We build field machines to order for plant-research groups, usually for one customer at a time.
We need a four-wheeled research rover that drives along trial plots and works a slowly turning tool beside its wheels.

1. Volume: about 5 a year. Each customer adds instruments in places that we don't know when we build.
2. Size: at most 1,100 mm wide with the tool drawn in, and 1,600 mm long. At most 70 kg empty, so that three people can lift it.
3. Ground: pass over stones 100 mm high under the middle 600 mm, and 60 mm high anywhere else between the tyres.
4. Driving: 1 m/s. Fully loaded, turn on the spot at a tyre grip of 0.8, and climb a 10 degree slope and stand on it without power.
5. Payload: 10 kg of instruments on the frame and a 2 kg tool.
6. Tool: upright axis, 5 N m at 30 rpm, at least 250 mm of sideways travel, reaching at least 180 mm outside the tyres. The rover must find both zero positions itself.
7. Our tools have a 34 mm bore, 25 mm deep, and four 5.5 mm holes on a 46 mm circle.
8. A tool at the ground must bear 100 N along its sideways travel and 150 N fore and aft.
9. Supply: 24 V, three hours a charge at 110 W average.
10. Rain, dust and air up to 35 °C. Electronics under lock and key, with a screen that takes commands outside.
11. Two depth cameras at the front, each aimed by hand.
12. Emergency stop: all motion ends, the computer stays on, and restarting takes a separate action.
13. Cost: at most €9,000 a rover for material, bought parts and outside work, with no tooling bought for this product.
14. We saw, turn, mill, weld, fold and print. Firms nearby cast, mould, forge, extrude, cut sheet and gears, coat, and make circuit boards.

# The design

## What the field asks of the wheels

The pieces add up to about 61 kg. With 10 kg of instruments and a 2 kg tool that is 73 kg, or 720 N.

- **Turning on the spot.** Wheelbase (900 mm) and track (920 mm) are nearly equal, so the tyres slide at about 45 degrees. Each side pushes 0.7 × 0.8 × 360 = 202 N, which is 26 N m at a 130 mm tyre radius.
- **Slope.** 720 × sin 10° / 2 = 63 N a side, or 8 N m.
- **Rough ground.** A stiff frame can stand on two diagonal wheels: 360 N on each, with 0.8 × 360 = 290 N sideways.
- **Snagged tool.** 150 N at ground level.

## Five choices that set the layout

| Question | Taken | Rejected, and why |
|---|---|---|
| Steering | Two sides at different speeds | Steered wheels: turning about the rover's middle needs all four at 44 degrees, with four pivots and their drives |
| Motors | One a side, belts to both wheels | One a wheel: when one wheel lifts, the other needs the side's full 26 N m, so all four must be as strong as the two |
| Frame | Slotted 30 × 30 profile | Welded tube: a jig, and new holes for each customer's instruments |
| Tool travel | Straight slide | Swinging arm: a 250 mm arm covering 250 mm moves the tool 33 mm fore and aft, which the wheels must correct |
| Battery | Two 12 V 20 Ah lead-acid | Lithium: lighter, but 70 kg doesn't demand it and the cost limit speaks against it |

The batteries stand at the front and the boom lies across the rear. About the middle of the wheelbase, 12 kg × 295 mm offsets most of 5 kg × 746 mm. The electronics cabinet lies between them.

## 28 to 1 between two rails

A 2,400 rpm motor needs a ratio of 28 for 1.16 m/s. One belt stage from a 14-tooth pulley would need a wheel pulley of some 390 teeth, over 600 mm across. So a spur pair (14 : 120, module 1.25) comes first, then a belt (22 : 72).

- Torque a side: 1.1 × 28.05 × 0.94 = 29 N m against 26; 34 N m at the current limit.
- Short belt: 1.3 × 8.57 / 0.0175 = 640 N at the limit, against a working pull of 900 N.
- Long belt to the rear wheel: up to 34 / 0.0573 = 590 N if the front wheel lifts. Its working pull is still to be confirmed.
- Brakes: 1 N m × 28 = 28 N m against 8 on the slope.

Motor and layshaft housing sit one above the other between the rails. They take 83.75 + 30.5 + 27.5 = 142 mm of the 145 mm gap.

The motor plate slides along the rails' slots to tighten the short belt. A second belt runs from the front wheel to the rear one, whose axle block is drawn back by a screw. The motor plate's lower screws are reached through windows in the large gear.

## Wheels on fixed axles

Bought pneumatic wheels (260 × 76, bore 16) turn on their own bearings. In the diagonal case the axle carries 360 × 95 + 290 × 130 = 72 N m beside its plate. In the 16 mm section that is 180 MPa, belt pull not counted, or about half of C45's yield. The shoulder there is drawn without a radius and needs one; its notch effect and fatigue, with belt pull, must be worked out before release.

The belt pulleys, two on each front wheel and one on each rear wheel, are printed rings between aluminium flanges, held by four M8 bolts a wheel. Sleeves in the rings carry the bolts' preload, so the nylon isn't squeezed. A turned pilot centres the rings on the wheel's hub.

## The boom and its spindle

The boom is an 80 × 50 × 3 tube on a miniature rail with two carriages 278 mm apart. It travels 280 mm. A pinion directly on the rack would put the 42 mm motor that hangs below it into the rear plate and the boom, so a 52-tooth idler bridges the gap.

- Slide force: the tool asks for 100 N, and boom and tool take 12 N on a side slope. With a tenth in hand, because the 0.88 is an estimate, that is 1.1 × 112 × 0.017 / 0.88 = 2.4 N m. The spindle's type of motor gives 1.8 N m, or 93 N. The slide's is geared to 80 rpm instead of 110 and gives 1.8 × 110/80 = 2.5 N m at the same 1.9 A. I count on 2.4 N m, or 124 N. The pinion loads its shaft with 155 N, and it must bear 200.
- Slide brake: without one, the side slope's 12 N could move the boom after a stop. The motor's spring-applied brake holds 1 N m / 17 mm = 59 N.
- Spindle: 1.8 × 80/24 × 0.94 = 5.6 N m at 33 rpm. Its motor sits 360 mm inboard, which keeps its mass off the boom's end.
- Snag: the spindle's bearings are 74.5 mm apart, so the lower one takes 150 × 331.5 / 74.5 = 670 N. At the end of the tool's keyseat the 20 mm shaft sees about 58 MPa.

The spindle's housing passes through the boom's roof and floor, so both resist tilting. One inductive sensor marks the slide's home and another the spindle's zero.

## Keeping rain off the electronics

The cabinet is folded 1 mm steel with a raised lip under a foam gasket. Its lid carries the screen, the stop button and the lock. Cables enter by glands and a membrane grommet, and a breather drain sits in the floor.

The stop button's first contact drops the motor supplies. The slide's brake lies across the contactor's coil, so it closes with them; the board's line to both is laid out for their 8 W / 24 V = 0.33 A. The button's second contact cuts the drive controller's enable line, which also feeds the wheels' brakes. The computer has its own branch. A reset button restarts through the contactor's mirror contact, so a welded contactor leaves the rover stopped.

## Materials and processes at five a year

| Pieces | Material | Process, and what it asks |
|---|---|---|
| Rails, posts, stubs | 6063-T6 profile | Sawn, some drilled or tapped; square cuts |
| Side, motor and rear plates | 6061-T6, 5 mm | Laser-cut; axle holes reamed, shaft seats bored |
| Axles, layshafts, spindle | C45 | Turned; keyseats milled |
| Housings, hubs, tool flange, pilots | 6061-T6 | Turned, with the fits cut in one holding |
| Large gears, rack | Acetal | Milled, teeth cut |
| Pinions | C45 | Turned and hobbed |
| Pulley rings, spindle pulley, bezel, buffers, boom cap | PA12 | Powder printed, no mould |
| Cabinet, lid | DC01, 1 mm | Laser-cut, folded, powder-coated; the cabinet is welded |
| Motor shelves, camera mounts | 5052 | Laser-cut, folded |
| Boom, rack beam, angles | 6063-T6 stock | Sawn, drilled; the boom's spindle seats milled |
| Controller board | FR4 | Made and populated outside |

Motors, wheels, belts, bearings, guide, cameras, computer, drive controller and switchgear are bought.

## Cables, assembly and service

Looms run along the cabinet's sides to its rear wall. The boom's cable arches into the tube's end, and the arch is the slack for the whole stroke.

Nuts go into the slots first, then the lower frame, posts and upper rails are joined. Side drives, boom and cabinet are built on the bench. Wheels and belts go on together, the belts are tightened, and the plates are locked. Boom, cabinet, batteries and cameras follow, then the cables, and the 40 A blade fuse last.

For service, the lid opens to 110 degrees on a stay. Wing nuts release the battery clamp. Each camera turns about one screw.

## Check against the brief

| Target | Verdict |
|---|---|
| 5 a year, instruments anywhere | Met: open slots, no special tooling |
| 1,100 × 1,600 mm | Met: 997 × 1,432 mm |
| 70 kg | Met on paper: first estimate 55 kg, sum of pieces 61 kg without covers; to be weighed with them |
| Clearance 100 and 60 mm | Met under the boom posts: 115 mm. Under the pulley flanges 70 mm without covers and load; to be measured with both |
| 1 m/s | Met: 1.16 m/s |
| Turning at grip 0.8 | Met by calculation with the load evenly spread: 0.88 at rated torque, falling to 0.8 if covers add 73 × 0.88 / 0.8 − 73 = 7 kg. With the boom out and the instruments on the same side, that side needs part of the 34 N m peak; to be tested |
| 10 degree slope | Met: 29 N m to climb and 28 to hold, against 8 |
| Payload 10 and 2 kg | Met by calculation for the motors, whose loads include it. Not shown for the axles until notch, fatigue and belt pull are worked out; long belt, frame and boom guide to be tested |
| Tool 5 N m, 30 rpm | Met: 5.6 N m, 33 rpm |
| Travel 250 mm, reach 180 mm | Met: 280 and 206 mm |
| Both zeros found | Met: two sensors |
| Tool mount | Met: 34 mm pilot, M5 on 46 mm; pilot, washer and screw head take 10 + 5 + 3.3 = 18 of the bore's 25 mm |
| 100 and 150 N at the tool | Met sideways by calculation: the slide pushes with 2.4 N m / 17 mm × 0.88 = 124 N, and with 112 N up a side slope. Fore and aft to be tested: the snag's 41 N m of roll must be checked against the carriages' rating |
| 24 V, three hours | To be tested: 480 Wh × 0.75 / 110 W = 3.3 h |
| Rain, dust | To be tested. No protection class is specified for the motors, cameras and zero sensors outside the cabinet, nor for the stop button, isolator and reset button in its lid and rear wall. All need one; for the motors, sealed covers would do too |
| Air at 35 °C | Missed by calculation, and to be tested: with 45 °C inside the cabinet and both boom motors running without a break, one motor driver is estimated at 152 °C against a limit of 150. Both drivers need heat sinks or a type with less loss, worked out for the cabinet's temperature in full sun, which is still to be measured |
| Lock, outside screen, cameras | Lock met: keyed cam lock. The touch screen has an IP65 front, but its brightness for full sun must still be specified. Cameras open: they turn sideways only, once a bolt is loosened with a spanner. The buyer must say whether that is aiming by hand; if not, the mounts need a knob and a tilt |
| Emergency stop | To be tested: the circuit cuts all four motors and keeps the computer on. A side slope pulls the boom with 12 N, and the slide's brake holds 1 N m / 17 mm = 59 N. The spindle has no brake, so how far it runs on must be measured |
| €9,000, no tooling | Not costed: material, bought parts and outside work must be priced before release. Stock profile, laser-cut plate, printed rings and lead-acid batteries serve it |

Belts and gears have no guards, so people must keep clear and stones can get in. Side drives, rack drive and spindle belt need fixed covers that open only with a tool. These add to the 61 kg, and under the pulleys they may take at most 70 − 60 = 10 mm of clearance, less what the loaded tyres sink. Between long belt and tyre there are only 422 − 416 = 6 mm, so behind the wheels the covers must end short of the rubber; whether fingers still reach the belt there is to be checked.

Also unsettled: four ground pins on the board have no thermal spokes and are slow to solder. The layout must add spokes, or the board's maker confirm sound joints without them. Sawn and laser-cut edges are drawn sharp and need deburring.

Still open, and missing from the model that follows:

- Covers: no release without them, because people work beside the rover.
- Cooler drivers for the boom's motors: they hold up release too, until their temperature meets the brief.
- A radius at the axles' shoulder: no release until it is drawn and the axles' notch effect and fatigue are worked out.
- Protection classes for the motors, cameras, sensors and switches that rain reaches.

design.py (build123d, millimetres) builds the pieces and their assembly, and ends with product, the parts list, where each made piece names the folder of its shop programs. Its other words: bodies: what moves as one, the first standing still; joins: how the copies of a body hold; joints: a tree, each at 0 in the pose drawn; stops: copies that meet at the end of a range; loops: pins that close a linkage; couples: gears, screws, belts and cables; rolls: how it runs on the floor; cables: drawn only; order: each copy with the way it comes from, and how far; show: about six seconds of the product at work; along: threaded on before the wire is fixed; carries: the load of its use; yearly: how many are made in a year; spec: the ratings, loads, sizes and flows of such a product; drives: what moves each axis; tools: tool points with their payload. Part 1 of 5:

FILE: design.py
"""Four-wheeled skid-steered field research rover with a sliding tool boom. The front is at y = 0, the rear toward +y."""

import math

from build123d import *


# ---------------------------------------------------------------- sizes
CLEAR = {3: 3.4, 4: 4.5, 5: 5.5, 6: 6.6, 8: 9}  # clearance holes, by thread
PITCH = {3: 0.5, 4: 0.7, 5: 0.8, 6: 1, 8: 1.25}  # metric coarse
CORE = {d: round(d - p, 1) for d, p in PITCH.items()}  # tap drills
CLINCH = {3: (4.2, 6.3, 1.5), 4: (5.4, 7.9, 2)}  # self-clinching nuts: hole, body, height
SUNK_HEAD = {d: round(2.24 * d, 2) for d in CLEAR}  # ISO 10642
LEAD_IN = 0.5  # chamfer on shafts and bores
EDGE, RELIEF, MOUTH = 0.3, 1, 0.6  # a broken edge; the groove at a shoulder; a tapped hole's mouth over its thread
SLIP = 0.04  # comes off a shaft or spigot that is pushed in by hand
FLOAT = 0.2  # end play, so that a pair of bearings is never clamped
TAP_RUN = 3  # a blind hole is drilled this many pitches past its thread

# Profile 30 x 30, slot 8
PROFILE, PROFILE_ROUND = 30, 2
SLOT_OPEN, SLOT_LIP, SLOT_WIDE, SLOT_DEEP, SLOT_WEB = 8.2, 2.1, 16.5, 9, 2.2
END_THREAD, END_DEEP, END_PASS, END_SEAT = 8, 20, 8.2, 15  # in the core of the profile

# Frame
FRAME_W, FRAME_L = 720, 1100
LOWER_Z, UPPER_Z = 165, 340  # middles of the two levels
SIDE_X, INSIDE_X, RAIL_X = FRAME_W / 2, FRAME_W / 2 - PROFILE, (FRAME_W - PROFILE) / 2
CROSS_L, POST_L = 2 * INSIDE_X, UPPER_Z - LOWER_Z - PROFILE
DECK_Z, TOP_Z = LOWER_Z + PROFILE / 2, UPPER_Z + PROFILE / 2
FRONT_Y, REAR_Y, BATTERY_RAILS = PROFILE / 2, 1055, (105, 270)
STUB_X, STUB_L = 240, 70
BOOM_POST_Y = REAR_Y + PROFILE + STUB_L
BOOM_POST_Z, BOOM_POST_L = 115, 270
BRACKET, BRACKET_W, BRACKET_T, BRACKET_RIB, BRACKET_HOLE = 30, 28, 4, 2.5, 18

# Side plates
PLATE_T, PLATE_W, PLATE_FOOT, PLATE_ROUND = 5, 90, 92, 2
PLATE_SCREWS = (PROFILE / 2, PLATE_W - PROFILE / 2)
POST_SCREWS_Z = (220, 285)
AXLE_IN, WHEELBASE = 35, 900  # the axle lies this far behind its plate's front edge
TIE_Z, TIE_D = 103, 12  # spacer between the feet of two plates
PLATE_X = SIDE_X + PLATE_T
BLOCK_H, BLOCK_ENDS, BLOCK_SCREWS, BLOCK_SEAT, BLOCK_SUNK = 35, (-30, 50), (-20, 20), 11, 7  # under the rail at each rear axle, measured from the axle
PULL_GAP, PULL_DEEP = 10, 18  # take-up and thread of the screw that draws that block back

# Wheel 3.00-4
TYRE_D, TYRE_W, TRACK = 260, 76, 920
TYRE_CROWN, TYRE_SHOULDER, TYRE_BELLY, TREAD_DEEP, TREAD_EDGE = 60, 27, 98, 3.5, 113
TYRE_WALL, TUBE_WALL = 4, 1.2
TREAD_ROWS, TREAD_PITCH, TREAD_GAP, TREAD_SIDE, TREAD_TIP = 40, 17, 3, 11, 6
RIM_D, RIM_W, RIM_FLANGE, RIM_T, RIM_WEB, RIM_PCD = 100, 55, 11, 2.5, 4, 78
WHEEL_HUB, HUB_PROUD, WHEEL_SEAT, WHEEL_BEARING, VALVE_D = 60, 3, 35, 11, 8
AXLE_Z, AXLE_D, AXLE_COLLAR = TYRE_D / 2, 16, 20
AXLE_THREAD, AXLE_DEEP, END_GAP = 8, 18, 0.5  # a shaft ends short by END_GAP, so that its screw clamps
AXLE_ROOT = PROFILE + 2 * PLATE_T - END_GAP
AXLE_SEAT = AXLE_ROOT + (TRACK - WHEEL_HUB) / 2 - PLATE_X
AXLE_L = AXLE_SEAT + WHEEL_HUB - END_GAP

# Belts and pulleys, HTD 5M
BELT_PITCH, BELT_BACK, BELT_LAND = 5, 1.2, 0.57
BELT_TOOTH = ((0.6, 1.9), (1.3, 1.2), (1.6, 0))  # half a tooth: along the belt, depth under the land
GROOVE_D, GROOVE_DEEP, GROOVE_TIP = 3.3, 2.2, 0.45
BELT_W, RING_W, RING_TEETH = 15, 16, 72
FLANGE_D, FLANGE_T, FLANGE_HOLE, FLANGE_X = 120, 2, 8.5, 380.5
LANE = RING_W + FLANGE_T
WHEEL_SPACER_D, WHEEL_BOLT_HOLE = 14, 8.2
WHEEL_SPACER_X = FLANGE_X + 2 * LANE + FLANGE_T
WHEEL_SPACER_L = (TRACK - RIM_WEB) / 2 - WHEEL_SPACER_X
WHEEL_PILOT, WHEEL_PILOT_D, WHEEL_PILOT_BORE, WHEEL_PILOT_OUT, RING_BORE = 44, 48, 40.1, 26, 44.2  # centres the pulley on the wheel's hub
WHEEL_PILOT_L = WHEEL_SPACER_L + WHEEL_PILOT_OUT
LAY_TEETH, LAY_FACE, LAY_RIM, LAY_RIM_T, LAY_BOSS_D, LAY_PULLEY_L = 22, 17, 38, 1.5, 28, 30
LAY_PULLEY_X = FLANGE_X + FLANGE_T + (RING_W - LAY_FACE) / 2 - LAY_RIM_T
SHORT_BELT, SHORT_RISE = 600, 26  # pitch length, and slope from wheel to layshaft
LONG_BELT = 2 * WHEELBASE + RING_TEETH * BELT_PITCH

# Spur stage
MODULE, PINION_TEETH, GEAR_TEETH, GEAR_SHIFT, BACKLASH = 1.25, 14, 120, 0.3, 0.1
GEAR_CENTRES = MODULE * (PINION_TEETH + GEAR_TEETH) / 2
GEAR_W, GEAR_WEB = 10, 6
GEAR_RECESS, GEAR_WINDOW, GEAR_WINDOW_PCD, GEAR_WINDOWS = 130, 24, 90, 8
PINION_X, PINION_W, PINION_HUB, PINION_L, PINION_SCREW = 369, 12, 14.5, 19, 3
MOTOR_PLATE_FOOT = (-14, 20)  # its lower screws, from the layshaft: behind two of the gear's windows and clear of the belt

# Bearings, circlips and keys
BEARINGS = {10: (26, 8, 15.1), 12: (28, 8, 17.1), 15: (32, 9, 20.4), 20: (42, 12, 27)}  # 6000, 6001, 6002 and 6004, by bore: outside, width, inner ring
CIRCLIPS = {26: (1.2, 27.2, 1.3, 4.4), 32: (1.2, 33.7, 1.3, 5.4), 42: (1.75, 44.5, 1.85, 5.9)}  # DIN 472, by bore: thickness, groove, its width, lug
KEYS = {15: (5, 3, 2.3), 20: (6, 3.5, 2.8)}  # DIN 6885, by shaft: width, depth in the shaft and in the hub
SUPPORTS = {15: (21, 1.5), 20: (28, 2)}  # DIN 988, between a hub and a bearing's inner ring: outside, thickness
IDLER_BORE, TAIL_BORE, SHAFT_BORE, TOOL_BORE = BEARINGS
SHAFT_PLAY, GRIP, PLASTIC_GRIP = 0.02, 0.01, 0.1  # on the diameter: a ring that slides on or in, and one pressed onto steel or into plastic
BEARING_D, BEARING_W, _ = BEARINGS[IDLER_BORE]
CIRCLIP_T, CIRCLIP_GROOVE, CIRCLIP_SLOT, _ = CIRCLIPS[BEARING_D]
SHAFT_SLIP, IDLER_SEAT = IDLER_BORE - SHAFT_PLAY, BEARING_D - PLASTIC_GRIP
SHAFT_THREAD, END_WASHER_D, END_WASHER_T = 4, 15, 3  # on the idler's pin
SHAFT_SCREW, SHAFT_DEEP, SHAFT_WASHER_D, SHAFT_WASHER_T = 6, 14, 26, 5  # at the ends of layshafts and spindle

# Keyed hubs
HUB_NOSE, HUB_NOSE_L, HUB_D, HUB_T, HUB_BOSS, HUB_L, HUB_PCD, HUB_SCREW = 25, 3.5, 52, 4, 34, 18, 43, 4
TOOL_NOSE, TOOL_NOSE_L, TOOL_D, TOOL_T, TOOL_L, TOOL_PCD, TOOL_SCREW = 30, 6, 60, 8, 24, 46, 5
LAY_KEY, HUB_KEY, TOOL_KEY, KEY_IN = 40, 14, 20, 1.5  # the keys' lengths, and how far each lies inside its hub's nose

# Bearing housings. FACE: from the flange's seat out to the large bearing's outer face; SPAN: over both bearings
HOUSING_FLANGE_T, HOUSING_SCREW, HOUSING_LIP, HOUSING_LEDGE, HOUSING_PLAY = 5, 4, 2.5, 2, 0.5
LAY_SPIGOT, LAY_FLANGE, LAY_PCD, LAY_BEARING_FACE, LAY_SPAN, LAY_COLLAR = 38, 55, 47, 1, 35, 17
HOUSING_SPIGOT, HOUSING_NOSE, HOUSING_FLANGE, HOUSING_PCD, HOUSING_D, HOUSING_FACE, HOUSING_SPAN = 50, 55, 72, 62, 40, 49, 85
SPINDLE_COLLAR, SPINDLE_COLLAR_L, SPINDLE_WAIST = 24, 5, 19
LAYSHAFT_X, LAY_HUB_X = SIDE_X + LAY_BEARING_FACE - LAY_SPAN, LAY_PULLEY_X - HUB_L
LAYSHAFT_L = LAY_PULLEY_X + LAY_PULLEY_L - END_GAP - LAYSHAFT_X

# Motors
MOTOR_D, MOTOR_CAN, MOTOR_CAP, ENCODER_D, ENCODER_L = 60, 92, 9, 30, 9
MOTOR_BOSS, MOTOR_BOSS_H, MOTOR_PCD, MOTOR_SCREW, MOTOR_DEEP = 25, 2.5, 38, 4, 8
MOTOR_SEAT, SHELF_PILOT = 25.05, 25.2  # for the motors' bosses
MOTOR_SHAFT, MOTOR_FLAT, MOTOR_CUT, MOTOR_OUT, MOTOR_LEAD_AT = 8, 7, 16, 28, 22
MOTOR_RPM, MOTOR_NM, MOTOR_PEAK, BRAKE_NM, DRIVE_EFFICIENCY = 2400, 1.1, 1.3, 1, 0.94  # the peak is the controller's limit of 17 A: 640 N in the short belt

# Gear motors of slide and spindle
GEAR_MOTOR_D = 42  # gearbox diameter
GEAR_MOTOR_MOTOR = 41.8  # motor diameter
GEAR_MOTOR_GEAR = 50  # gearbox length, longer with each stage
GEAR_MOTOR_CAN = 67  # motor length behind it
GEAR_MOTOR_ENC = 14  # encoder's length behind the motor, without its plug; 0 without one
GEAR_MOTOR_SHAFT = 8  # shaft diameter
GEAR_MOTOR_FLAT = 7  # shaft thickness at the flat
GEAR_MOTOR_CUT = 16  # length of the flat
GEAR_MOTOR_E = 22  # shaft length from the front face
GEAR_MOTOR_BOSS = 25  # centring boss diameter
GEAR_MOTOR_BH = 2.5  # centring boss height
GEAR_MOTOR_PCD = 32  # bolt circle
GEAR_MOTOR_N = 4  # tapped holes
GEAR_MOTOR_MS = 4  # thread of the holes
GEAR_MOTOR_DEEP = 8  # depth of the holes
SERVO_RPM, SERVO_NM, SERVO_LIMIT = 110, 2.7, 1.8  # the spindle's; the board's limit of 1.9 A keeps its shaft within a side load of 120 N
SLIDE_RPM, SLIDE_NM, SLIDE_LIMIT, SLIDE_SIDE_LOAD = 80, 3.6, 2.4, 200  # geared lower, so that the same 1.9 A push the tool's 100 N
SLIDE_BRAKE_NM, SLIDE_BRAKE_L = 1, 30  # at the output shaft; it makes the can that much longer

# Batteries and their clamp
BATTERY_W, BATTERY_L, BATTERY_H, BATTERY_LID, BATTERY_Y = 76, 181, 167, 16, 190
TERMINAL_X, TERMINAL_IN, TERMINAL_SUNK, TERMINAL_SCREW = 28, 14, 9, 5
DIVIDER_T, DIVIDER_H, DIVIDER_TONGUE = 10, 120, 10
ANGLE, ANGLE_T, ANGLE_Y, ANGLE_L, ANGLE_SCREWS = 75, 5, 55, 250, (19, 57)
ANGLE_X = DIVIDER_T / 2 + BATTERY_W
ROD_X, ROD_D, ROD_L = ANGLE_X + sum(ANGLE_SCREWS) / 2, 6, 200
BAR_L, BAR_W, BAR_H, BAR_T = 300, 50, 30, 3
PAD_T, PAD_SQUEEZE = 6, 2  # sponge, which takes up the batteries' tolerance in height
PEG_D, PEG_L, PEG_Z, PEG_PLAY, PEG_SCREW = 12, 20, 13, 1, 6  # a peg before and behind each battery, above the rails
LUG_RING, LINK_FUSE, LINK_TAB = 1, (16, 12, 8), 1  # a terminal's ring; body and tabs of the fuse that links the batteries
BOOT_D, BOOT_ROOM, BOOT_SKIRT, BOOT_TOP, BOOT_ROOF, BOOT_WINDOW = 20, 14, 4, 7, 1.4, 100  # over each post; its window is an angle
CONTROL_FUSE_AT, CONTROL_FUSE_LEADS, CONTROL_FUSE, CONTROL_FUSE_EAR = (255, 242), (-31, -15), (30, 22, 14), 4  # y and z of its screw on the left angle
BAR_Z = DECK_Z + BATTERY_H + PAD_T - PAD_SQUEEZE

# Cabinet
BEARER_W, BEARER_H, BEARER_T, BEARER_NOTCH, BEARER_HOLE = 50, 25, 3, 37, 41
CABINET_W, CABINET_L, CABINET_H, CABINET_Y, SHEET = 370, 580, 186, 610, 1
CABINET_Z = DECK_Z + BEARER_T
CABINET_RIM, CABINET_LIP, SEAM = 20, 8.6, 0.2  # lip and seam
CABINET_FRONT, CABINET_REAR = CABINET_Y - CABINET_L / 2, CABINET_Y + CABINET_L / 2
FOOT_X, FOOT_Y, FOOT_H = 140, CABINET_L / 2 - BEARER_HOLE, 15  # standoffs under the mounting plate
LID_L, LID_H, LID_GAP, LID_OPEN = 560, 12, 2, 110
LID_Z = CABINET_Z + CABINET_H + LID_GAP + LID_H
GASKET_W, GASKET_T = 12, 6
HINGE_Y, HINGE_L, HINGE_W, HINGE_T, HINGE_KNUCKLE, HINGE_PIN, HINGE_HOLE = 200, 75, 25, 1.5, 6, 3, (7.5, 25)
HINGE_X, HINGE_Z = (CABINET_W + HINGE_KNUCKLE) / 2, CABINET_Z + CABINET_H + LID_GAP / 2
STAY_W, STAY_T, STAY_PIN, STAY_PLAY, STAY_NOTCH, STAY_IN = 16, 3, 6, 0.5, 5, 29
STAY_HEAD, STAY_FOOT = (113, 364), (60, 340)  # x and z of its pins on the lid's lug and the cabinet's bar
LUG_L, LUG_W, LUG_END, LUG_T, STAY_BAR_W, STAY_BAR_T, STAY_THREAD, STAY_THREAD_L = 300, 24, 8, 2, 20, 5, 5, 9
STOP_Y, STOP_HOLE, STOP_DISC, STOP_COLLAR, STOP_HEAD, STOP_RISE, STOP_TRAVEL = 753, 22.3, 56, 27, 38, 41, 5
LOCK_X, LOCK_D, LOCK_FLATS, LOCK_L, LOCK_CAM, LOCK_PLAY = -140, 19, 16, 16, 33, 0.2
CAM_W, CAM_T, CAM_FLAT, CAM_WING, CAM_RAMP = 16, 2, 4, 21, 10  # the wing leads under the rim and draws the lid down by 3
LOCK_PLATE_W, LOCK_PLATE_L, LOCK_PLATE_T, LOCK_PLATE_IN = 44, 92, 1.2, 14
BEZEL_W, BEZEL_L, BEZEL_H, BEZEL_LIP, SCREEN_Y = 230, 180, 11, 2, 475
WINDOW_W, WINDOW_L = 200, 138
SCREEN_W, SCREEN_L, SCREEN_T, SCREEN_PLAY, SCREEN_FOAM = 212, 150, 6, 0.5, 3
GLASS_FOAM, GLASS_GAP = 1.5, 1  # the gasket between glass and bezel, free and squeezed
GLASS_Z = BEZEL_H - BEZEL_LIP - GLASS_GAP
SCREEN_SOCKET, BEZEL_SKIRT, BEZEL_BOSS, PILOT, PILOT_DEEP = (50, 20), 2, 6.5, 2.3, 9
BEZEL_SCREWS = [(x, s * 80.5) for x in range(-105, 106, 70) for s in (-1, 1)]
ENTRY_X, ENTRY_Z, SWITCH_Z, ENTRY_HOLE = -134, 242, 305, 20  # grommet and main switch in the front wall
# Rear wall, x and z
MAIN_GLAND = (-145, 240)
GLANDS = {"left motor": (-105, 240), "home sensor": (20, 250), "middle camera": (60, 250), "right camera": (100, 250), "right motor": (140, 250), "slide motor": (-145, 305), "spindle motor": (120, 320)}
LOOM_D, MOTOR_LEAD_D, BOOM_LEAD_D, SIGNAL_D, CONTROL_D, CORE_GAP = 6, 8, 7, 4.5, 3, 0.6
GLAND_KINDS = {  # thread, the cables that its seal is closed on, and where it sits
    "Loom gland": (20, [LOOM_D] * 2, [MAIN_GLAND]),
    "Motor gland": (16, [MOTOR_LEAD_D], [GLANDS["left motor"], GLANDS["right motor"]]),
    "Boom gland": (16, [BOOM_LEAD_D], [GLANDS["slide motor"], GLANDS["spindle motor"]]),
    "Signal gland": (16, [SIGNAL_D], [GLANDS["home sensor"], GLANDS["middle camera"], GLANDS["right camera"]]),
}
ISOLATOR_AT, RESET_AT, AERIALS_AT = (-85, 305), (90, 295), {-1: (-30, 260), 1: (145, 295)}
ISOLATOR_D, RESET_D, AERIAL_D, PANEL_PLAY = 22, 16, 6, 0.5
CHARGE_AT, CHARGE_D, DRAIN_D = (420, 300), 16, 12  # y and z of the charging socket in the right wall; the drain lies in the middle of the floor
PUCK_D, PUCK_H, PUCK_STUD, COAX_D = 30, 12, 12, 2.5  # an aerial on each boom post

# Mounting plate and what it carries: middle, and screws from there
TRAY_W, TRAY_L, TRAY_T, EAR_T, SEAL_T = 310, 512, 2, 3, 1
TRAY_Z = CABINET_Z + SHEET + SEAL_T + FOOT_H + TRAY_T
UNITS = {
    "Computer": dict(at=(65, 440), case=(130, 110, 48), screws=[(x, y) for x in (-72, 72) for y in (-40, 40)], sockets=range(-51, 52, 17)),
    "Drive controller": dict(at=(50, 735), case=(136, 110, 32), screws=[(x, y) for x in (-75, 75) for y in (-45, 45)], sockets=(-56, -38, -20, 2, 26, 52)),
    "Contactor": dict(at=(-105, 740), case=(44, 44, 20), screws=[(-28, 0), (28, 0)], sockets=(0,)),
    "Fuse block": dict(at=(-105, 570), case=(60, 80, 22), screws=[(-36, 0), (36, 0)], sockets=(-21, -7, 7, 21)),
    "Converter": dict(at=(-95, 420), case=(74, 74, 32), screws=[(-43, 0), (43, 0)], sockets=(-15, 15)),
    "Inertial sensor": dict(at=(-25, 560), case=(36, 36, 18), screws=[(-24, 0), (24, 0)], sockets=(0,)),
    "Receiver": dict(at=(-40, 635), case=(40, 26, 18), screws=[(-26, 0), (26, 0)], sockets=(-10, 10)),
}
SOCKET_W, SOCKET_H, SOCKET_DEEP, SOCKET_Z = 12, 10, 5, 10
TRAY_FUSE_AT = (-105, 665)  # the control rail's fuse
BOARD_W, BOARD_L, BOARD_T, BOARD_AT, BOARD_STANDOFF = 130, 100, 1.6, (80, 605), 12
BOARD_HOLES = [(x * (BOARD_W / 2 - 5), y * (BOARD_L / 2 - 5)) for x in (-1, 1) for y in (-1, 1)]
BOARD_PLUGS = {"supply": (-57, -12), "contactor": (-58, 8), "receiver": (-58, 26), "drive": (-38.75, 43), "reset": (-20, 43), "home": (-4, 43), "slide": (24, 41), "spindle": (57, 14), "index": (58, 33.5), "stop": (58, -22), "usb": (0, -46)}
FUSE_BOX_X, FUSE_BOX_SCREWS = -222, (12, 38)  # the screws are measured from the bearer's leg

# Cameras
CAMERA_W, CAMERA_D, CAMERA_H, CAMERA_LIFT, CAMERA_GAP, CAMERA_SCREW = 90, 26, 23, 5, 10, 38
CAMERA_WINDOW, CAMERA_WINDOW_X, CAMERA_LENS, CAMERA_LENS_X = (18, 12), -29, 13, -9
CAMERA_HEAD, CAMERA_HEADS, CAMERA_SIDE = 3, (78, 13), (14, 13)  # screws of its front, and the sunk panel in its end
CAMERAS = ((0, 0), (200, 31))  # x on the front rail, and turn
MOUNT_T, MOUNT_W, MOUNT_TAB, MOUNT_H, MOUNT_FRONT, MOUNT_BACK = 2, 98, 14, 35, -18, 20
CAMERA_Z = MOUNT_T + CAMERA_LIFT + CAMERA_H / 2

# Rear plate and boom
BACK_Y, BACK_X, BACK_Z = BOOM_POST_Y + PROFILE / 2, (-388, 360), (184, 332)
BACK_SPARE, BACK_SPARES = 5.5, ((-205, 232), (305, 232))  # open holes
CLEAT_W, CLEAT_D, CLEAT_T, CLEAT_L, CLEAT_Z, CLEAT_SCREWS, CLEAT_OUT = 40, 30, 3, 90, 231, 56, 25
GUIDE_W, GUIDE_H, GUIDE_TOP, GUIDE_X, GUIDE_L, GUIDE_PITCH = 15, 10, 16, -270, 600, 40  # miniature 15
CARRIAGE_L, CARRIAGE_W, CARRIAGE_HOLES, STROKE = 42, 32, (20, 25), 280
CARRIAGES_X = (GUIDE_X + STROKE + CARRIAGE_L / 2, GUIDE_X + GUIDE_L - CARRIAGE_L / 2)
GUIDE_SCREWS = [GUIDE_X + GUIDE_PITCH * (k + 0.5) for k in range(0, GUIDE_L // GUIDE_PITCH, 2)]
BUFFER_L, BUFFER_W, BUFFER_H, BUFFER_SCREWS, BUFFER_SUNK = 16, 30, 12, 16, 4
BUFFERS_X = (GUIDE_X - BUFFER_L / 2, GUIDE_X + GUIDE_L + BUFFER_L / 2)
BOOM_W, BOOM_H, BOOM_T, BOOM_X, BOOM_Z = 80, 50, 3, (-335, 470), 275
BOOM_Y, BOOM_TOP = BACK_Y + PLATE_T + GUIDE_TOP + BOOM_W / 2, BOOM_Z + BOOM_H / 2
BOOM_EXIT_X, BOOM_EXIT_D = -20, 16  # the cable leaves its floor
RAIL_STRIP_W, BEAM_STRIP_W, STRIP_T, STRIP_END = 25, 15, 6, 10  # tapped strips inside the boom
KEEPER, RAIL_KEEPERS, BEAM_KEEPERS = 3, (-310, 455), (-290, -250)  # countersunk screws that keep them in place, close to the tube's ends
CAP_SPIGOT, CAP_PLAY, CAP_BOSS = 12, 0.3, 12  # the cap in its left end
SENSOR_D, SENSOR_GAP = 8, 1  # it sees the steel head of a buffer's screw
SENSOR_AT = (BUFFERS_X[1], BOOM_Z + BUFFER_SCREWS / 2)
SENSOR_L, INDEX_L, INDEX_R = 30, 60, 50  # a longer one sees a screw's head under the spindle's pulley, once a turn
INDEX_EXIT_X, INDEX_EXIT_D = 30, 8  # its lead leaves the boom's floor

# P-clip of the coiled cable
P_CLIP_D = 18  # diameter of the cable, pipe or hose that it holds
P_CLIP_W = 15  # width of the steel band
P_CLIP_T = 1  # thickness of the band
P_CLIP_LINER = 1.8  # thickness of the rubber under the band
P_CLIP_BEND = 1.5  # inner radius of the upper leg's bend
P_CLIP_HOLE = 6.4  # screw hole
P_CLIP_HX = 17.0  # from the bundle's axis to the screw
P_CLIP_END = 24.5  # from the bundle's axis to the legs' end
P_CLIP_RUN = 7.85  # straight rubber on the lower leg
P_CLIP_ARC = 296  # how far the rubber goes round the loop
P_CLIP_WIDE = 17.4  # width over the rubber
CLIP_Z, CLIP_LEGS = 280, 2 * P_CLIP_T + 0.2

# Rack drive
RACK_MODULE, RACK_PINION_TEETH, IDLER_TEETH, RACK_TEETH, RACK_BACKLASH = 2, 17, 52, 76, 0.3
RACK_L = RACK_TEETH * RACK_MODULE * math.pi
RACK_BACK, RACK_H, RACK_FOOT, RACK_FOOT_T, RACK_SCREWS = 12, 12, 12, 5, range(40, 340, 96)
IDLER_AT, IDLER_Z, IDLER_W, IDLER_HUB, IDLER_RIM, IDLER_SPOKES, IDLER_SPOKE = (-11, 1153), 339, 12, 34, 86, 6, 7
IDLER_PIN_D, IDLER_ROUND, IDLER_BEARING_Z, IDLER_HOLE = 14, 3, 2.5, 20
PINION_AWAY, RACK_PINION_W, RACK_PINION_HUB, RACK_PINION_L, SET_SCREW = 195, 9, 24, 17, 4  # angle from the idler
RACK_CENTRES = RACK_MODULE * (RACK_PINION_TEETH + IDLER_TEETH) / 2
RACK_PINION_AT = (IDLER_AT[0] + RACK_CENTRES * math.cos(math.radians(PINION_AWAY)), IDLER_AT[1] + RACK_CENTRES * math.sin(math.radians(PINION_AWAY)))
RACK_Y = IDLER_AT[1] + RACK_MODULE * IDLER_TEETH / 2  # pitch line
BEAM_W, BEAM_H, BEAM_T, BEAM_END, BEAM_SCREWS = 25, 50, 2, 125, (-310, -110, 90)
ACCESS = {4: 8.5, 5: 10.5}  # screw and key pass the far wall of the beam
BEAM_Y, BEAM_TOP = RACK_Y + RACK_BACK + BEAM_W / 2, BOOM_TOP + BEAM_H
SHELF_T, SHELF_BEND, SHELF_LEG, SHELF_SCREWS_DOWN = 3, 4, 36, 24  # the two motor shelves
SLIDE_SHELF_X, SLIDE_SHELF_D, SLIDE_SHELF_Z, SLIDE_SHELF_SCREWS = (-150, 12), 62, 336, (-135, -11)

# Spindle drive
SPINDLE_X, SPINDLE_TEETH, SPINDLE_MOTOR_TEETH, SPINDLE_BELT, SPINDLE_BELT_W, SPINDLE_AWAY = 424, 80, 24, 1000, 9, 169
DISC_Z, DISC_H, DISC_FLANGE, DISC_RISE, DISC_WEB, DISC_RECESS = 345, 16, 2.5, 2, 6, 54
TOP_HUB_Z, FLANGE_Z = DISC_Z - HUB_T - HUB_NOSE_L, BOOM_TOP - HOUSING_FACE - SUPPORTS[TOOL_BORE][1] - TOOL_L
SPINDLE_Z = FLANGE_Z + END_GAP
SPINDLE_SEAT, SPINDLE_L = BOOM_TOP - HOUSING_FACE - SPINDLE_Z, TOP_HUB_Z + HUB_L - END_GAP - SPINDLE_Z
SPINDLE_SHELF_W, SPINDLE_SHELF_D, SPINDLE_SHELF_Z, SPINDLE_SHELF_SCREWS, SPINDLE_SHELF_SLOT = 116, 95, 342, 80, 8


def pitch_radius(teeth):
    return teeth * BELT_PITCH / (2 * math.pi)


def belt_centres(length, first, second):
    """Distance between two pulleys of these numbers of teeth that a belt of this pitch length fits."""
    step, centres = pitch_radius(first) - pitch_radius(second), length / 2
    for _ in range(12):
        lean = math.asin(step / centres)
        centres = (length - (first + second) * BELT_PITCH / 2 - 2 * lean * step) / (2 * math.cos(lean))
    return centres


def polar(radius, degrees):
    return radius * math.cos(math.radians(degrees)), radius * math.sin(math.radians(degrees))


def bolt_circle(pcd):
    return [polar(pcd / 2, 45 + 90 * k) for k in range(4)]


LAY_Y, LAY_Z = (a + b for a, b in zip((AXLE_IN, AXLE_Z), polar(belt_centres(SHORT_BELT, RING_TEETH, LAY_TEETH), SHORT_RISE)))
MOTOR_Z = LAY_Z + GEAR_CENTRES
SPINDLE_MOTOR_AT = tuple(a + b for a, b in zip((SPINDLE_X, BOOM_Y), polar(belt_centres(SPINDLE_BELT, SPINDLE_TEETH, SPINDLE_MOTOR_TEETH), SPINDLE_AWAY)))
SPINDLE_MOTOR_OUT = SPINDLE_MOTOR_AT[1] - BEAM_Y - BEAM_W / 2
SPINDLE_SHELF_X = [SPINDLE_MOTOR_AT[0] + s * SPINDLE_SHELF_SCREWS / 2 for s in (-1, 1)]
RACK_SCREWS_X = [BOOM_X[0] + x for x in RACK_SCREWS]
RACK_SCREW_Z = BEAM_TOP - RACK_H - RACK_FOOT / 2
STAY_SHUT = math.dist(STAY_HEAD, STAY_FOOT)
STAY_OPEN = (Vector(HINGE_X, HINGE_Z) + (Vector(STAY_HEAD) - Vector(HINGE_X, HINGE_Z)).rotate(Axis.Z, -LID_OPEN) - Vector(STAY_FOOT)).length
STAY_Y = CABINET_REAR - STAY_IN  # the rear faces of lug and bar

UP, DOWN = (Align.CENTER, Align.CENTER, Align.MIN), (Align.CENTER, Align.CENTER, Align.MAX)
CORNER, FROM_LEFT, FROM_FOOT = (Align.MIN, Align.MIN), (Align.MIN, Align.CENTER), (Align.CENTER, Align.MIN)
CUT = Mode.SUBTRACT


# ---------------------------------------------------------------- sketches and features that several pieces share
def profile_section():
    half, floor = PROFILE / 2, PROFILE / 2 - SLOT_DEEP
    web = SLOT_WEB / math.sqrt(2)
    side = [(half, SLOT_OPEN / 2), (half - SLOT_LIP, SLOT_OPEN / 2), (half - SLOT_LIP, SLOT_WIDE / 2), (SLOT_WIDE / 2 + web, SLOT_WIDE / 2), (floor, floor - web)]
    with BuildSketch() as section:
        RectangleRounded(PROFILE, PROFILE, PROFILE_ROUND)
        with PolarLocations(0, 4):
            Polygon(*side, *[(u, -v) for u, v in reversed(side)], align=None, mode=CUT)
        Circle(CORE[END_THREAD] / 2, mode=CUT)
    return section.sketch


def angle_section(wide, high, wall):
    with BuildSketch() as section:
        Rectangle(wide, wall, align=CORNER)
        Rectangle(wall, high, align=CORNER)
    return section.sketch


def tube_section(wide, high, wall):
    with BuildSketch() as section:
        Rectangle(wide, high)
        Rectangle(wide - 2 * wall, high - 2 * wall, mode=CUT)
    return section.sketch


def folded_section(thickness, *middle, inside=None):
    """Sheet along these points of its middle; the inside radius is one thickness unless it is given."""
    with BuildSketch() as section:
        with BuildLine():
            FilletPolyline(*middle, radius=(inside or thickness) + thickness / 2)
        trace(line_width=thickness)
    return section.sketch


def toothed_face(tooth, teeth):
    """The face inside that many copies of one tooth's edges."""
    return Face(Wire([edge.rotate(Axis.Z, 360 * k / teeth) for k in range(teeth) for edge in tooth.edges()]))


def gear_outline(module, teeth, shift, backlash):
    """Involute teeth of 20 degrees, the first on +x."""
    pitch, pressure, step = module * teeth / 2, math.radians(20), 360 / teeth
    base, tip, root = pitch * math.cos(pressure), pitch + module * (1 + shift), pitch - module * (1.25 - shift)
    involute = lambda a: math.tan(a) - a
    thick = module * (math.pi / 2 + 2 * shift * math.tan(pressure)) - backlash
    half = lambda r: math.degrees(thick / (2 * pitch) + involute(pressure) - involute(math.acos(min(base / r, 1))))
    start = max(base, root)
    with BuildLine() as tooth:
        for side in (-1, 1):
            ThreePointArc(*[polar(r, side * half(r)) for r in (start, (start + tip) / 2, tip)])
            if root < base:
                Line(polar(root, side * half(base)), polar(base, side * half(base)))
        ThreePointArc(polar(tip, -half(tip)), polar(tip, 0), polar(tip, half(tip)))
        ThreePointArc(polar(root, half(start)), polar(root, step / 2), polar(root, step - half(start)))
    with BuildSketch() as outline:
        add(toothed_face(tooth, teeth))
    return outline.sketch


def pulley_outline(teeth):
    """HTD 5M grooves with rounded tips, the first on +x."""
    outside, step, radius = pitch_radius(teeth) - BELT_LAND, 360 / teeth, GROOVE_D / 2
    groove, tip, apart = outside - GROOVE_DEEP + radius, outside - GROOVE_TIP, radius + GROOVE_TIP  # centres of the two arcs
    half = math.degrees(math.acos((groove**2 + tip**2 - apart**2) / (2 * groove * tip)))
    flank = lambda side: Vector(groove, 0) + (Vector(polar(tip, side * half)) - Vector(groove, 0)) * radius / apart
    with BuildLine() as tooth:
        ThreePointArc(flank(-1), (groove - radius, 0), flank(1))
        for side in (-1, 1):
            RadiusArc(flank(side), polar(outside, side * half), -side * GROOVE_TIP)
        ThreePointArc(polar(outside, half), polar(outside, step / 2), polar(outside, step - half))
    with BuildSketch() as outline:
        add(toothed_face(tooth, teeth))
    return outline.sketch


def keyed_bore(d):
    wide, _, deep = KEYS[d]
    with BuildSketch() as bore:
        Circle(d / 2)
        Rectangle(d / 2 + deep, wide, align=FROM_LEFT)
    return bore.sketch


def blind_thread(d, deep):
    """The room of a tapped blind hole, from z = 0 down."""
    with BuildPart() as room:
        Cylinder(d / 2, deep, align=DOWN)
        Cylinder(CORE[d] / 2, deep + TAP_RUN * PITCH[d], align=DOWN)
        Cone(CORE[d] / 2, (d + MOUTH) / 2, (d + MOUTH - CORE[d]) / 2 * math.sqrt(3), align=DOWN)  # 60 degrees, for the lathe's centre
    return room.part


def turned_sleeve(outside, bore, length):
    with BuildPart() as sleeve:
        Cylinder(outside / 2, length, align=UP)
        Hole(bore / 2)
        chamfer(sleeve.edges().filter_by(GeomType.CIRCLE), EDGE)
    return sleeve.part


def rim_edges(part, *heights):
    """The widest circular edge at each of these heights."""
    circles = part.edges().filter_by(GeomType.CIRCLE)
    return [circles.filter_by_position(Axis.Z, z - 0.01, z + 0.01).sort_by(SortBy.RADIUS)[-1] for z in heights]


def round_edges(part, d):
    return part.edges().filter_by(GeomType.CIRCLE).filter_by(lambda edge: edge.is_closed and abs(2 * edge.radius - d) < 0.01)


def relief(d):
    """The groove in that diameter at a shoulder on z = 0."""
    with BuildPart() as groove:
        Cylinder(d / 2 + 1, RELIEF, align=UP)
        Hole(d / 2 - EDGE)
    return groove.part


def keyed_hub(bore, nose, nose_l, d, thick, long, pcd, screw):
    """Nose, flange and pilot, from z = 0 up; the keyway lies toward +x."""
    with BuildPart() as hub:
        Cylinder(nose / 2, nose_l, align=UP)
        with Locations((0, 0, nose_l)):
            Cylinder(d / 2, thick, align=UP)
            Cylinder((HUB_BOSS - SLIP) / 2, long - nose_l, align=UP)
        chamfer(rim_edges(hub, long), LEAD_IN)
        with Locations((0, 0, nose_l + thick)):
            add(relief(HUB_BOSS - SLIP), mode=CUT)
        Hole(bore / 2)
        chamfer(round_edges(hub, bore), EDGE)
        extrude(keyed_bore(bore), amount=long, mode=CUT)
        with Locations(*bolt_circle(pcd)):
            Hole(screw / 2)
    return hub.part


def keyed_shaft(steps, keys, tapped_ends):
    """Steps are (diameter, upper end) and keys (shaft, length, middle); the keyseats lie toward +x."""
    tops = [top for _, top in steps]
    with BuildPart() as shaft:
        for (d, top), foot in zip(steps, [0] + tops):
            with Locations((0, 0, foot)):
                Cylinder(d / 2, top - foot, align=UP)
        chamfer(rim_edges(shaft, 0, tops[-1]), LEAD_IN)
        for d, length, middle in keys:
            with Locations((0, 0, middle)):
                add(make_key(d, length), mode=CUT)
        with Locations(*[Pos(0, 0, z) * Rot(0 if z else 180, 0, 0) for z in tapped_ends]):
            add(blind_thread(SHAFT_SCREW, SHAFT_DEEP), mode=CUT)
    return shaft.part


def housing_bores(face, span, large, small):
    """Diameter and floor of the large bearing's seat, of the way on, and of the small one's seat, where it floats."""
    (large_d, large_w, _), (small_d, small_w, _) = BEARINGS[large], BEARINGS[small]
    return [(large_d + SHAFT_PLAY, face - large_w), (small_d + 2 * LEAD_IN, face - span + small_w + 2 * HOUSING_PLAY), (small_d + SHAFT_PLAY, face - span - HOUSING_PLAY)]


def bearing_housing(spigot, nose, flange, pcd, body, face, span, large, small):
    """The flange seats on z = 0. The shaft goes in through the spigot with both bearings on it, and a circlip holds the large one."""
    seat, way, tail = housing_bores(face, span, large, small)
    _, groove, slot, _ = CIRCLIPS[BEARINGS[large][0]]
    long = HOUSING_LIP - tail[1]
    with BuildPart() as housing:
        Cylinder((spigot - SLIP) / 2, nose, align=UP)
        Cylinder(flange / 2, HOUSING_FLANGE_T, align=DOWN)
        Cylinder(body / 2, long, align=DOWN)
        chamfer(rim_edges(housing, nose, -long), LEAD_IN)
        add(relief(spigot - SLIP), mode=CUT)
        with Locations((0, 0, nose)):
            CounterSinkHole(seat[0] / 2, seat[0] / 2 + EDGE, nose - seat[1], 90)
            Hole(way[0] / 2, nose - way[1])
        with Locations((0, 0, way[1])):
            CounterSinkHole(tail[0] / 2, way[0] / 2, way[1] - tail[1], 90)
        Hole(BEARINGS[small][0] / 2 - HOUSING_LEDGE)
        with Locations((0, 0, face)):
            Cylinder(groove / 2, slot, align=UP, mode=CUT)
        with Locations(*bolt_circle(pcd)):
            Hole(CLEAR[HOUSING_SCREW] / 2)
    return housing.part


def pinion(module, teeth, shift, backlash, wide, hub, long, screw):
    """For a motor's shaft; its set screw comes from +x."""
    with BuildPart() as gear:
        extrude(gear_outline(module, teeth, shift, backlash), amount=wide)
        Cylinder(hub / 2, long, align=UP)
        chamfer(rim_edges(gear, long), LEAD_IN)
        Hole(MOTOR_SHAFT / 2)
        chamfer(round_edges(gear, MOTOR_SHAFT), EDGE)
        with Locations(Plane.YZ * Pos(0, (wide + long) / 2)):
            Cylinder(screw / 2, hub, align=UP, mode=CUT)
    return gear.part


def rim_mitres(half, ends):
    """Seen from above: what a cabinet wall's rim loses at its ends, where it meets the next wall's rim at 45 degrees."""
    bend = 2 * SHEET
    with BuildSketch() as mitres:
        for end in (-1, 1):
            steps = [(0, 0), (0, bend + SEAM), (bend, bend + SEAM), (CABINET_RIM - bend, CABINET_RIM - bend + SEAM), (CABINET_RIM - bend, CABINET_RIM + SEAM), (CABINET_RIM + bend, CABINET_RIM + SEAM), (CABINET_RIM + bend, 0)]
            Polygon(*[(half - u, end * (ends - v)) for u, v in steps][::end], align=None)
    return mitres.sketch


# ---------------------------------------------------------------- frame
def make_lower_rail():
    with BuildPart() as rail:
        extrude(profile_section(), amount=FRAME_L)
    return rail.part


def make_upper_rail():
    with BuildPart() as rail:
        extrude(profile_section(), amount=FRAME_L)
        with Locations(Plane.YZ * Pos(0, FRONT_Y)):
            Cylinder(END_PASS / 2, PROFILE, mode=CUT)  # for the front rail's end screw
    return rail.part


def make_cross_rail():
    with BuildPart() as rail:
        extrude(profile_section(), amount=CROSS_L)
    return rail.part


def make_front_rail():
    with BuildPart() as rail:
        extrude(profile_section(), amount=CROSS_L)
        with Locations((0, 0, END_DEEP / 2), (0, 0, CROSS_L - END_DEEP / 2)):
            Cylinder(END_THREAD / 2, END_DEEP, mode=CUT)
    return rail.part


def make_post():
    with BuildPart() as post:
        extrude(profile_section(), amount=POST_L)
    return post.part


def make_stub():
    with BuildPart() as stub:
        extrude(profile_section(), amount=STUB_L)
        with Locations((0, 0, STUB_L)):
            Cylinder(END_THREAD / 2, END_DEEP, align=DOWN, mode=CUT)
    return stub.part


def make_boom_post():
    with BuildPart() as post:
        extrude(profile_section(), amount=BOOM_POST_L)
        with Locations(*[Plane((0, PROFILE / 2, z - BOOM_POST_Z), z_dir=(0, 1, 0)) for z in (LOWER_Z, UPPER_Z)]):
            CounterBoreHole(END_PASS / 2, END_SEAT / 2, SLOT_DEEP)  # the heads of the stubs' end screws bear on the core
        with Locations((0, 0, BOOM_POST_L)):
            Cylinder(END_THREAD / 2, END_DEEP, align=DOWN, mode=CUT)  # for the aerial's stud
    return post.part


LOWER_SCREWS = [(y, LOWER_Z) for y in PLATE_SCREWS]
UPPER_SCREWS = [(y, UPPER_Z) for y in PLATE_SCREWS]
FRONT_SCREWS = LOWER_SCREWS + [(FRONT_Y, z) for z in POST_SCREWS_Z] + UPPER_SCREWS[1:]


def axle_plate(top, screws, end_screws=()):
    """x runs back from the plate's front edge, y is the height above the floor."""
    with BuildPart() as plate:
        with BuildSketch():
            with Locations((0, PLATE_FOOT)):
                RectangleRounded(PLATE_W, top - PLATE_FOOT, PLATE_ROUND, align=CORNER)
            with Locations(*screws, (AXLE_IN, TIE_Z)):
                Circle(CLEAR[6] / 2, mode=CUT)
            for spot in end_screws:
                with Locations(spot):
                    Circle(CLEAR[END_THREAD] / 2, mode=CUT)
            with Locations((AXLE_IN, AXLE_Z)):
                Circle(AXLE_D / 2, mode=CUT)
        extrude(amount=PLATE_T)
        chamfer(round_edges(plate, AXLE_D), LEAD_IN)
    return plate.part


def make_front_drop_plate():
    return axle_plate(TOP_Z, FRONT_SCREWS, UPPER_SCREWS[:1])


def make_rear_drop_plate():
    return axle_plate(TOP_Z, UPPER_SCREWS)


def make_inner_plate():
    return axle_plate(DECK_Z, LOWER_SCREWS)


def make_plate_spacer():
    return turned_sleeve(TIE_D, CLEAR[6], PROFILE)


BLOCK_TOP = LOWER_Z - PROFILE / 2 - AXLE_Z
PULL_Z = BLOCK_TOP - BRACKET_HOLE


def make_axle_block():
    """It ties a rear wheel's two plates together and is screwed to the rail from below. The axle lies on the y axis; x runs back."""
    with BuildPart() as block:
        with Locations((BLOCK_ENDS[0], 0, BLOCK_TOP)):
            Box(BLOCK_ENDS[1] - BLOCK_ENDS[0], PROFILE, BLOCK_H, align=(Align.MIN, Align.CENTER, Align.MAX))
        with Locations(Plane.XZ):
            Cylinder(AXLE_D / 2, PROFILE, mode=CUT)
        chamfer(round_edges(block, AXLE_D), LEAD_IN)
        with Locations(*[Pos(x, 0, BLOCK_TOP - BLOCK_H) * Rot(180, 0, 0) for x in BLOCK_SCREWS]):
            CounterBoreHole(CLEAR[6] / 2, BLOCK_SEAT / 2, BLOCK_SUNK)
        with Locations(Plane.YZ.offset(BLOCK_ENDS[1]) * Pos(0, PULL_Z)):
            Hole(6 / 2, PULL_DEEP)
            Hole(CORE[6] / 2, PULL_DEEP + TAP_RUN * PITCH[6])
    return block.part


# ---------------------------------------------------------------- wheels
def make_axle():
    with BuildPart() as axle:
        Cylinder((AXLE_D - SLIP) / 2, AXLE_L, align=UP)
        with Locations((0, 0, AXLE_ROOT)):
            Cylinder(AXLE_COLLAR / 2, AXLE_SEAT - AXLE_ROOT, align=UP)
        chamfer(rim_edges(axle, 0, AXLE_ROOT, AXLE_SEAT, AXLE_L), LEAD_IN)
        with Locations(Pos(0, 0, AXLE_L), Rot(180, 0, 0)):
            add(blind_thread(AXLE_THREAD, AXLE_DEEP), mode=CUT)
    return axle.part


def make_axle_sleeve():
    return turned_sleeve(AXLE_COLLAR, AXLE_D + 0.2, PROFILE)


def make_wheel_spacer():
    return turned_sleeve(WHEEL_SPACER_D, WHEEL_BOLT_HOLE, WHEEL_SPACER_L)


def make_ring_sleeve():
    """It carries a wheel bolt's preload through the nylon ring."""
    return turned_sleeve(WHEEL_SPACER_D, WHEEL_BOLT_HOLE, RING_W)


def make_wheel_pilot():
    """It slides over the wheel's hub up to the web, at z = 0; the first flange keeps it there."""
    with BuildPart() as pilot:
        Cylinder(WHEEL_PILOT_D / 2, WHEEL_SPACER_L - FLOAT, align=UP)
        Cylinder(WHEEL_PILOT / 2, WHEEL_PILOT_L, align=UP)
        Hole(WHEEL_PILOT_BORE / 2)
        chamfer(rim_edges(pilot, WHEEL_PILOT_L) + [round_edges(pilot, WHEEL_PILOT_BORE).sort_by(Axis.Z)[0]], LEAD_IN)
    return pilot.part


def make_pulley_flange():
    with BuildPart() as flange:
        with BuildSketch():
            Circle(FLANGE_D / 2)
            Circle(RING_BORE / 2, mode=CUT)
            with Locations(*bolt_circle(RIM_PCD)):
                Circle(FLANGE_HOLE / 2, mode=CUT)
        extrude(amount=FLANGE_T)
    return flange.part


def make_pulley_ring():
    """A little narrower than its sleeves, so that the bolts never squeeze it."""
    with BuildPart() as ring:
        extrude(pulley_outline(RING_TEETH), amount=RING_W - FLOAT)
        Hole(RING_BORE / 2)
        with Locations(*bolt_circle(RIM_PCD)):
            Hole((WHEEL_SPACER_D - PLASTIC_GRIP) / 2)
        chamfer(round_edges(ring, RING_BORE) + round_edges(ring, WHEEL_SPACER_D - PLASTIC_GRIP), LEAD_IN)
    return ring.part


# ---------------------------------------------------------------- side drive
MOTOR_PLATE_SCREWS = [(y, LOWER_Z) for y in MOTOR_PLATE_FOOT] + [(y - PLATE_W / 2, z) for y, z in UPPER_SCREWS]
LAY_HOUSING = dict(spigot=LAY_SPIGOT, nose=PLATE_T, flange=LAY_FLANGE, pcd=LAY_PCD, body=LAY_SPIGOT, face=LAY_BEARING_FACE, span=LAY_SPAN, large=SHAFT_BORE, small=TAIL_BORE)
LAYSHAFT_STEPS = [(TAIL_BORE + GRIP, BEARINGS[TAIL_BORE][1]), (LAY_COLLAR, LAY_SPAN - BEARINGS[SHAFT_BORE][1]), (SHAFT_BORE + GRIP, LAY_SPAN), (SHAFT_BORE - SHAFT_PLAY, LAYSHAFT_L)]
LAYSHAFT_KEY = (SHAFT_BORE, LAY_KEY, LAY_HUB_X + KEY_IN + LAY_KEY / 2 - LAYSHAFT_X)
HUB = dict(bore=SHAFT_BORE, nose=HUB_NOSE, nose_l=HUB_NOSE_L, d=HUB_D, thick=HUB_T, long=HUB_L, pcd=HUB_PCD, screw=HUB_SCREW)


def make_motor_plate():
    """x is measured from the shafts, y is the height above the floor."""
    with BuildPart() as plate:
        with BuildSketch():
            with Locations((0, LOWER_Z - PROFILE / 2)):
                RectangleRounded(PLATE_W, UPPER_Z - LOWER_Z + PROFILE, PLATE_ROUND, align=FROM_FOOT)
            with Locations(*MOTOR_PLATE_SCREWS):
                Circle(CLEAR[6] / 2, mode=CUT)
            with Locations((0, LAY_Z)):
                Circle(LAY_SPIGOT / 2, mode=CUT)
                with Locations(*bolt_circle(LAY_PCD)):
                    Circle(HOUSING_SCREW / 2, mode=CUT)
            with Locations((0, MOTOR_Z)):
                Circle(MOTOR_SEAT / 2, mode=CUT)
                with Locations(*bolt_circle(MOTOR_PCD)):
                    Circle(CLEAR[MOTOR_SCREW] / 2, mode=CUT)
        extrude(amount=PLATE_T)
    return plate.part


def make_layshaft_housing():
    return bearing_housing(**LAY_HOUSING)


def make_layshaft():
    """One key drives the gear's hub and the pulley."""
    return keyed_shaft(LAYSHAFT_STEPS, [LAYSHAFT_KEY], [LAYSHAFT_L])


def make_hub():
    return keyed_hub(**HUB)


def make_shaft_washer():
    with BuildPart() as washer:
        Cylinder(SHAFT_WASHER_D / 2, SHAFT_WASHER_T, align=UP)
        Hole(CLEAR[SHAFT_SCREW] / 2)
    return washer.part

def make_end_washer():
    with BuildPart() as washer:
        Cylinder(END_WASHER_D / 2, END_WASHER_T, align=UP)
        Hole(CLEAR[SHAFT_THREAD] / 2)
    return washer.part


def make_drive_gear():
    with BuildPart() as gear:
        extrude(gear_outline(MODULE, GEAR_TEETH, -GEAR_SHIFT, BACKLASH), amount=GEAR_W)
        with Locations((0, 0, GEAR_WEB)):
            Cylinder(GEAR_RECESS / 2, GEAR_W, align=UP, mode=CUT)
        Hole(HUB_BOSS / 2)
        with Locations(*bolt_circle(HUB_PCD)):
            Hole(CLEAR[HUB_SCREW] / 2)
        with PolarLocations(GEAR_WINDOW_PCD / 2, GEAR_WINDOWS):
            Hole(GEAR_WINDOW / 2)  # a key reaches the motor plate's screws through these
    return gear.part


MOTOR_PINION = dict(module=MODULE, teeth=PINION_TEETH, shift=GEAR_SHIFT, backlash=BACKLASH, wide=PINION_W, hub=PINION_HUB, long=PINION_L, screw=PINION_SCREW)


def make_motor_pinion():
    return pinion(**MOTOR_PINION)


# ---------------------------------------------------------------- battery clamp
ANGLE_HOLES = [(x, y) for x in ANGLE_SCREWS for y in BATTERY_RAILS]
ROD_HOLE = (ROD_X - ANGLE_X, BATTERY_Y)
CONTROL_FUSE_HOLE = (-CONTROL_FUSE_AT[0], CONTROL_FUSE_AT[1] - DECK_Z)
PEGS_Y = [BATTERY_Y + s * ((BATTERY_L + PEG_D) / 2 + PEG_PLAY) for s in (-1, 1)]


def battery_angle(side):
    """The heel lies along y and the foot points to +x; the left one is mounted turned round."""
    with BuildPart() as angle:
        extrude(Plane.XZ.offset(-side * ANGLE_Y) * angle_section(ANGLE, ANGLE, ANGLE_T), amount=ANGLE_L, dir=(0, side, 0))
        with Locations(*[(x, side * y) for x, y in ANGLE_HOLES + [ROD_HOLE]]):
            Hole(CLEAR[6] / 2)
        with Locations(*[Plane.YZ.offset(ANGLE_T) * Pos(side * y, PEG_Z) for y in PEGS_Y]):
            CounterSinkHole(CLEAR[PEG_SCREW] / 2, SUNK_HEAD[PEG_SCREW] / 2, ANGLE_T, 90)
        if side < 0:
            with Locations(Plane.YZ * Pos(CONTROL_FUSE_HOLE)):
                Cylinder(4 / 2, 2 * ANGLE_T, mode=CUT)  # M4, for the control fuse
    return angle.part


def make_left_battery_angle():
    return battery_angle(-1)


def make_right_battery_angle():
    return battery_angle(1)


def make_clamp_bar():
    """The heel lies along x; the foot points to +y."""
    with BuildPart() as bar:
        extrude(Plane.YZ * angle_section(BAR_W, BAR_H, BAR_T), amount=BAR_L / 2, both=True)
        with GridLocations(2 * ROD_X, 0, 2, 1), Locations((0, BAR_W / 2)):
            Hole(CLEAR[ROD_D] / 2)
    return bar.part


def make_battery_pad():
    with BuildPart() as pad:
        with BuildSketch():
            RectangleRounded(2 * ANGLE_X, BAR_W, 2)
        extrude(amount=PAD_T)
    return pad.part


def make_battery_divider():
    with BuildPart() as divider:
        with BuildSketch() as section:
            Rectangle(BATTERY_L + 2 * DIVIDER_T, DIVIDER_H, align=FROM_FOOT)
            Rectangle(BAR_W, BATTERY_H - PAD_SQUEEZE, align=FROM_FOOT)  # no higher than the lowest battery; the clamp's pad just touches it
            with Locations((sum(BATTERY_RAILS) / 2 - BATTERY_Y, 0)):
                Rectangle(BATTERY_RAILS[1] - BATTERY_RAILS[0] - PROFILE - 0.6, 2 * DIVIDER_TONGUE)  # drops between the rails
            fillet(section.vertices(), PROFILE_ROUND)
        extrude(amount=DIVIDER_T)
    return divider.part


# ---------------------------------------------------------------- cabinet
BEARER_HOLES = [(s * x, y) for s in (-1, 1) for x, y in ((RAIL_X, BEARER_W / 2), (FOOT_X, BEARER_HOLE))]


def make_bearer():
    """Drawn on its back: the heel lies along x, the flat points to +y, the leg up."""
    with BuildPart() as bearer:
        extrude(Plane.YZ * angle_section(BEARER_W, BEARER_H, BEARER_T), amount=SIDE_X, both=True)
        with Locations(*[(s * (SIDE_X - BEARER_NOTCH / 2), 0, BEARER_T) for s in (-1, 1)]):
            Box(BEARER_NOTCH, BEARER_W, BEARER_H, align=UP, mode=CUT)  # the leg ends short of the rails
        with Locations(*BEARER_HOLES):
            Hole(CLEAR[6] / 2)
        with Locations(*[(-FUSE_BOX_X, y) for y in FUSE_BOX_SCREWS]):
            Hole(CLEAR[4] / 2)  # for the fuse box
    return bearer.part


FEET = [(x * FOOT_X, y * FOOT_Y) for x in (-1, 1) for y in (-1, 1)]
HINGE_SCREWS_Y = [a * HINGE_Y + b * HINGE_HOLE[1] for a in (-1, 1) for b in (-1, 1)]


def make_cabinet_shell():
    """Floor and both sides, each with its rim and sealing lip."""
    wall, lip = (CABINET_W - SHEET) / 2, CABINET_W / 2 - CABINET_RIM + SHEET / 2
    side = [(wall, SHEET / 2), (wall, CABINET_H - SHEET / 2), (lip, CABINET_H - SHEET / 2), (lip, CABINET_H + CABINET_LIP)]
    with BuildPart() as shell:
        extrude(Plane.XZ * folded_section(SHEET, *[(-x, z) for x, z in reversed(side)], *side), amount=CABINET_L / 2, both=True)
        with BuildSketch(Plane.XY.offset(CABINET_H - 2 * SHEET)):
            with PolarLocations(0, 2):
                add(rim_mitres(CABINET_W / 2, CABINET_L / 2))
        extrude(amount=2 * CABINET_LIP, mode=CUT)
        with Locations(*FEET):
            Cylinder(CLEAR[6] / 2, 4 * SHEET, mode=CUT)
        Cylinder((DRAIN_D + PANEL_PLAY) / 2, 4 * SHEET, mode=CUT)
        with Locations(Plane.YZ.offset(wall) * Pos(CHARGE_AT[0] - CABINET_Y, CHARGE_AT[1] - CABINET_Z)):
            Cylinder((CHARGE_D + PANEL_PLAY) / 2, 4 * SHEET, mode=CUT)
        with Locations(*[Plane.YZ.offset(wall) * Pos(y, HINGE_Z - HINGE_HOLE[0] - CABINET_Z) for y in HINGE_SCREWS_Y]):
            Cylinder(CLINCH[3][0] / 2, 4 * SHEET, mode=CUT)
    return shell.part


FRONT_WALL_HOLES = [((ENTRY_X, z), ENTRY_HOLE) for z in (ENTRY_Z, SWITCH_Z)]
REAR_WALL_HOLES = [(MAIN_GLAND, 20 + PANEL_PLAY), *[(at, 16 + PANEL_PLAY) for at in GLANDS.values()], (ISOLATOR_AT, ISOLATOR_D + PANEL_PLAY), (RESET_AT, RESET_D + PANEL_PLAY), *[(at, AERIAL_D + PANEL_PLAY) for at in AERIALS_AT.values()], (STAY_FOOT, ENTRY_HOLE)]


def end_wall(holes, side):
    """The outer face lies on x = 0 and the rim points to -x; side is +1 for the front wall."""
    lip = SHEET / 2 - CABINET_RIM
    with BuildPart() as wall:
        extrude(Plane.XZ * folded_section(SHEET, (-SHEET / 2, SHEET), (-SHEET / 2, CABINET_H - SHEET / 2), (lip, CABINET_H - SHEET / 2), (lip, CABINET_H + CABINET_LIP)), amount=CABINET_W / 2 - SHEET, both=True)
        fillet(wall.edges().filter_by(Axis.X).group_by(Axis.Z)[0], SHEET)
        extrude(Plane.XY.offset(CABINET_H - 2 * SHEET) * rim_mitres(0, CABINET_W / 2), amount=2 * CABINET_LIP, dir=(0, 0, 1), mode=CUT)
        for (x, z), d in holes:
            with Locations(Plane.YZ * Pos(side * x, z - CABINET_Z)):
                Cylinder(d / 2, 4 * SHEET, mode=CUT)
    return wall.part


def make_front_wall():
    return end_wall(FRONT_WALL_HOLES, 1)


def make_rear_wall():
    return end_wall(REAR_WALL_HOLES, -1)


def lock_hole():
    with BuildSketch() as hole:
        Circle((LOCK_D + PANEL_PLAY) / 2)
        Rectangle(2 * LOCK_D, LOCK_FLATS + PANEL_PLAY, mode=Mode.INTERSECT)
    return hole.sketch
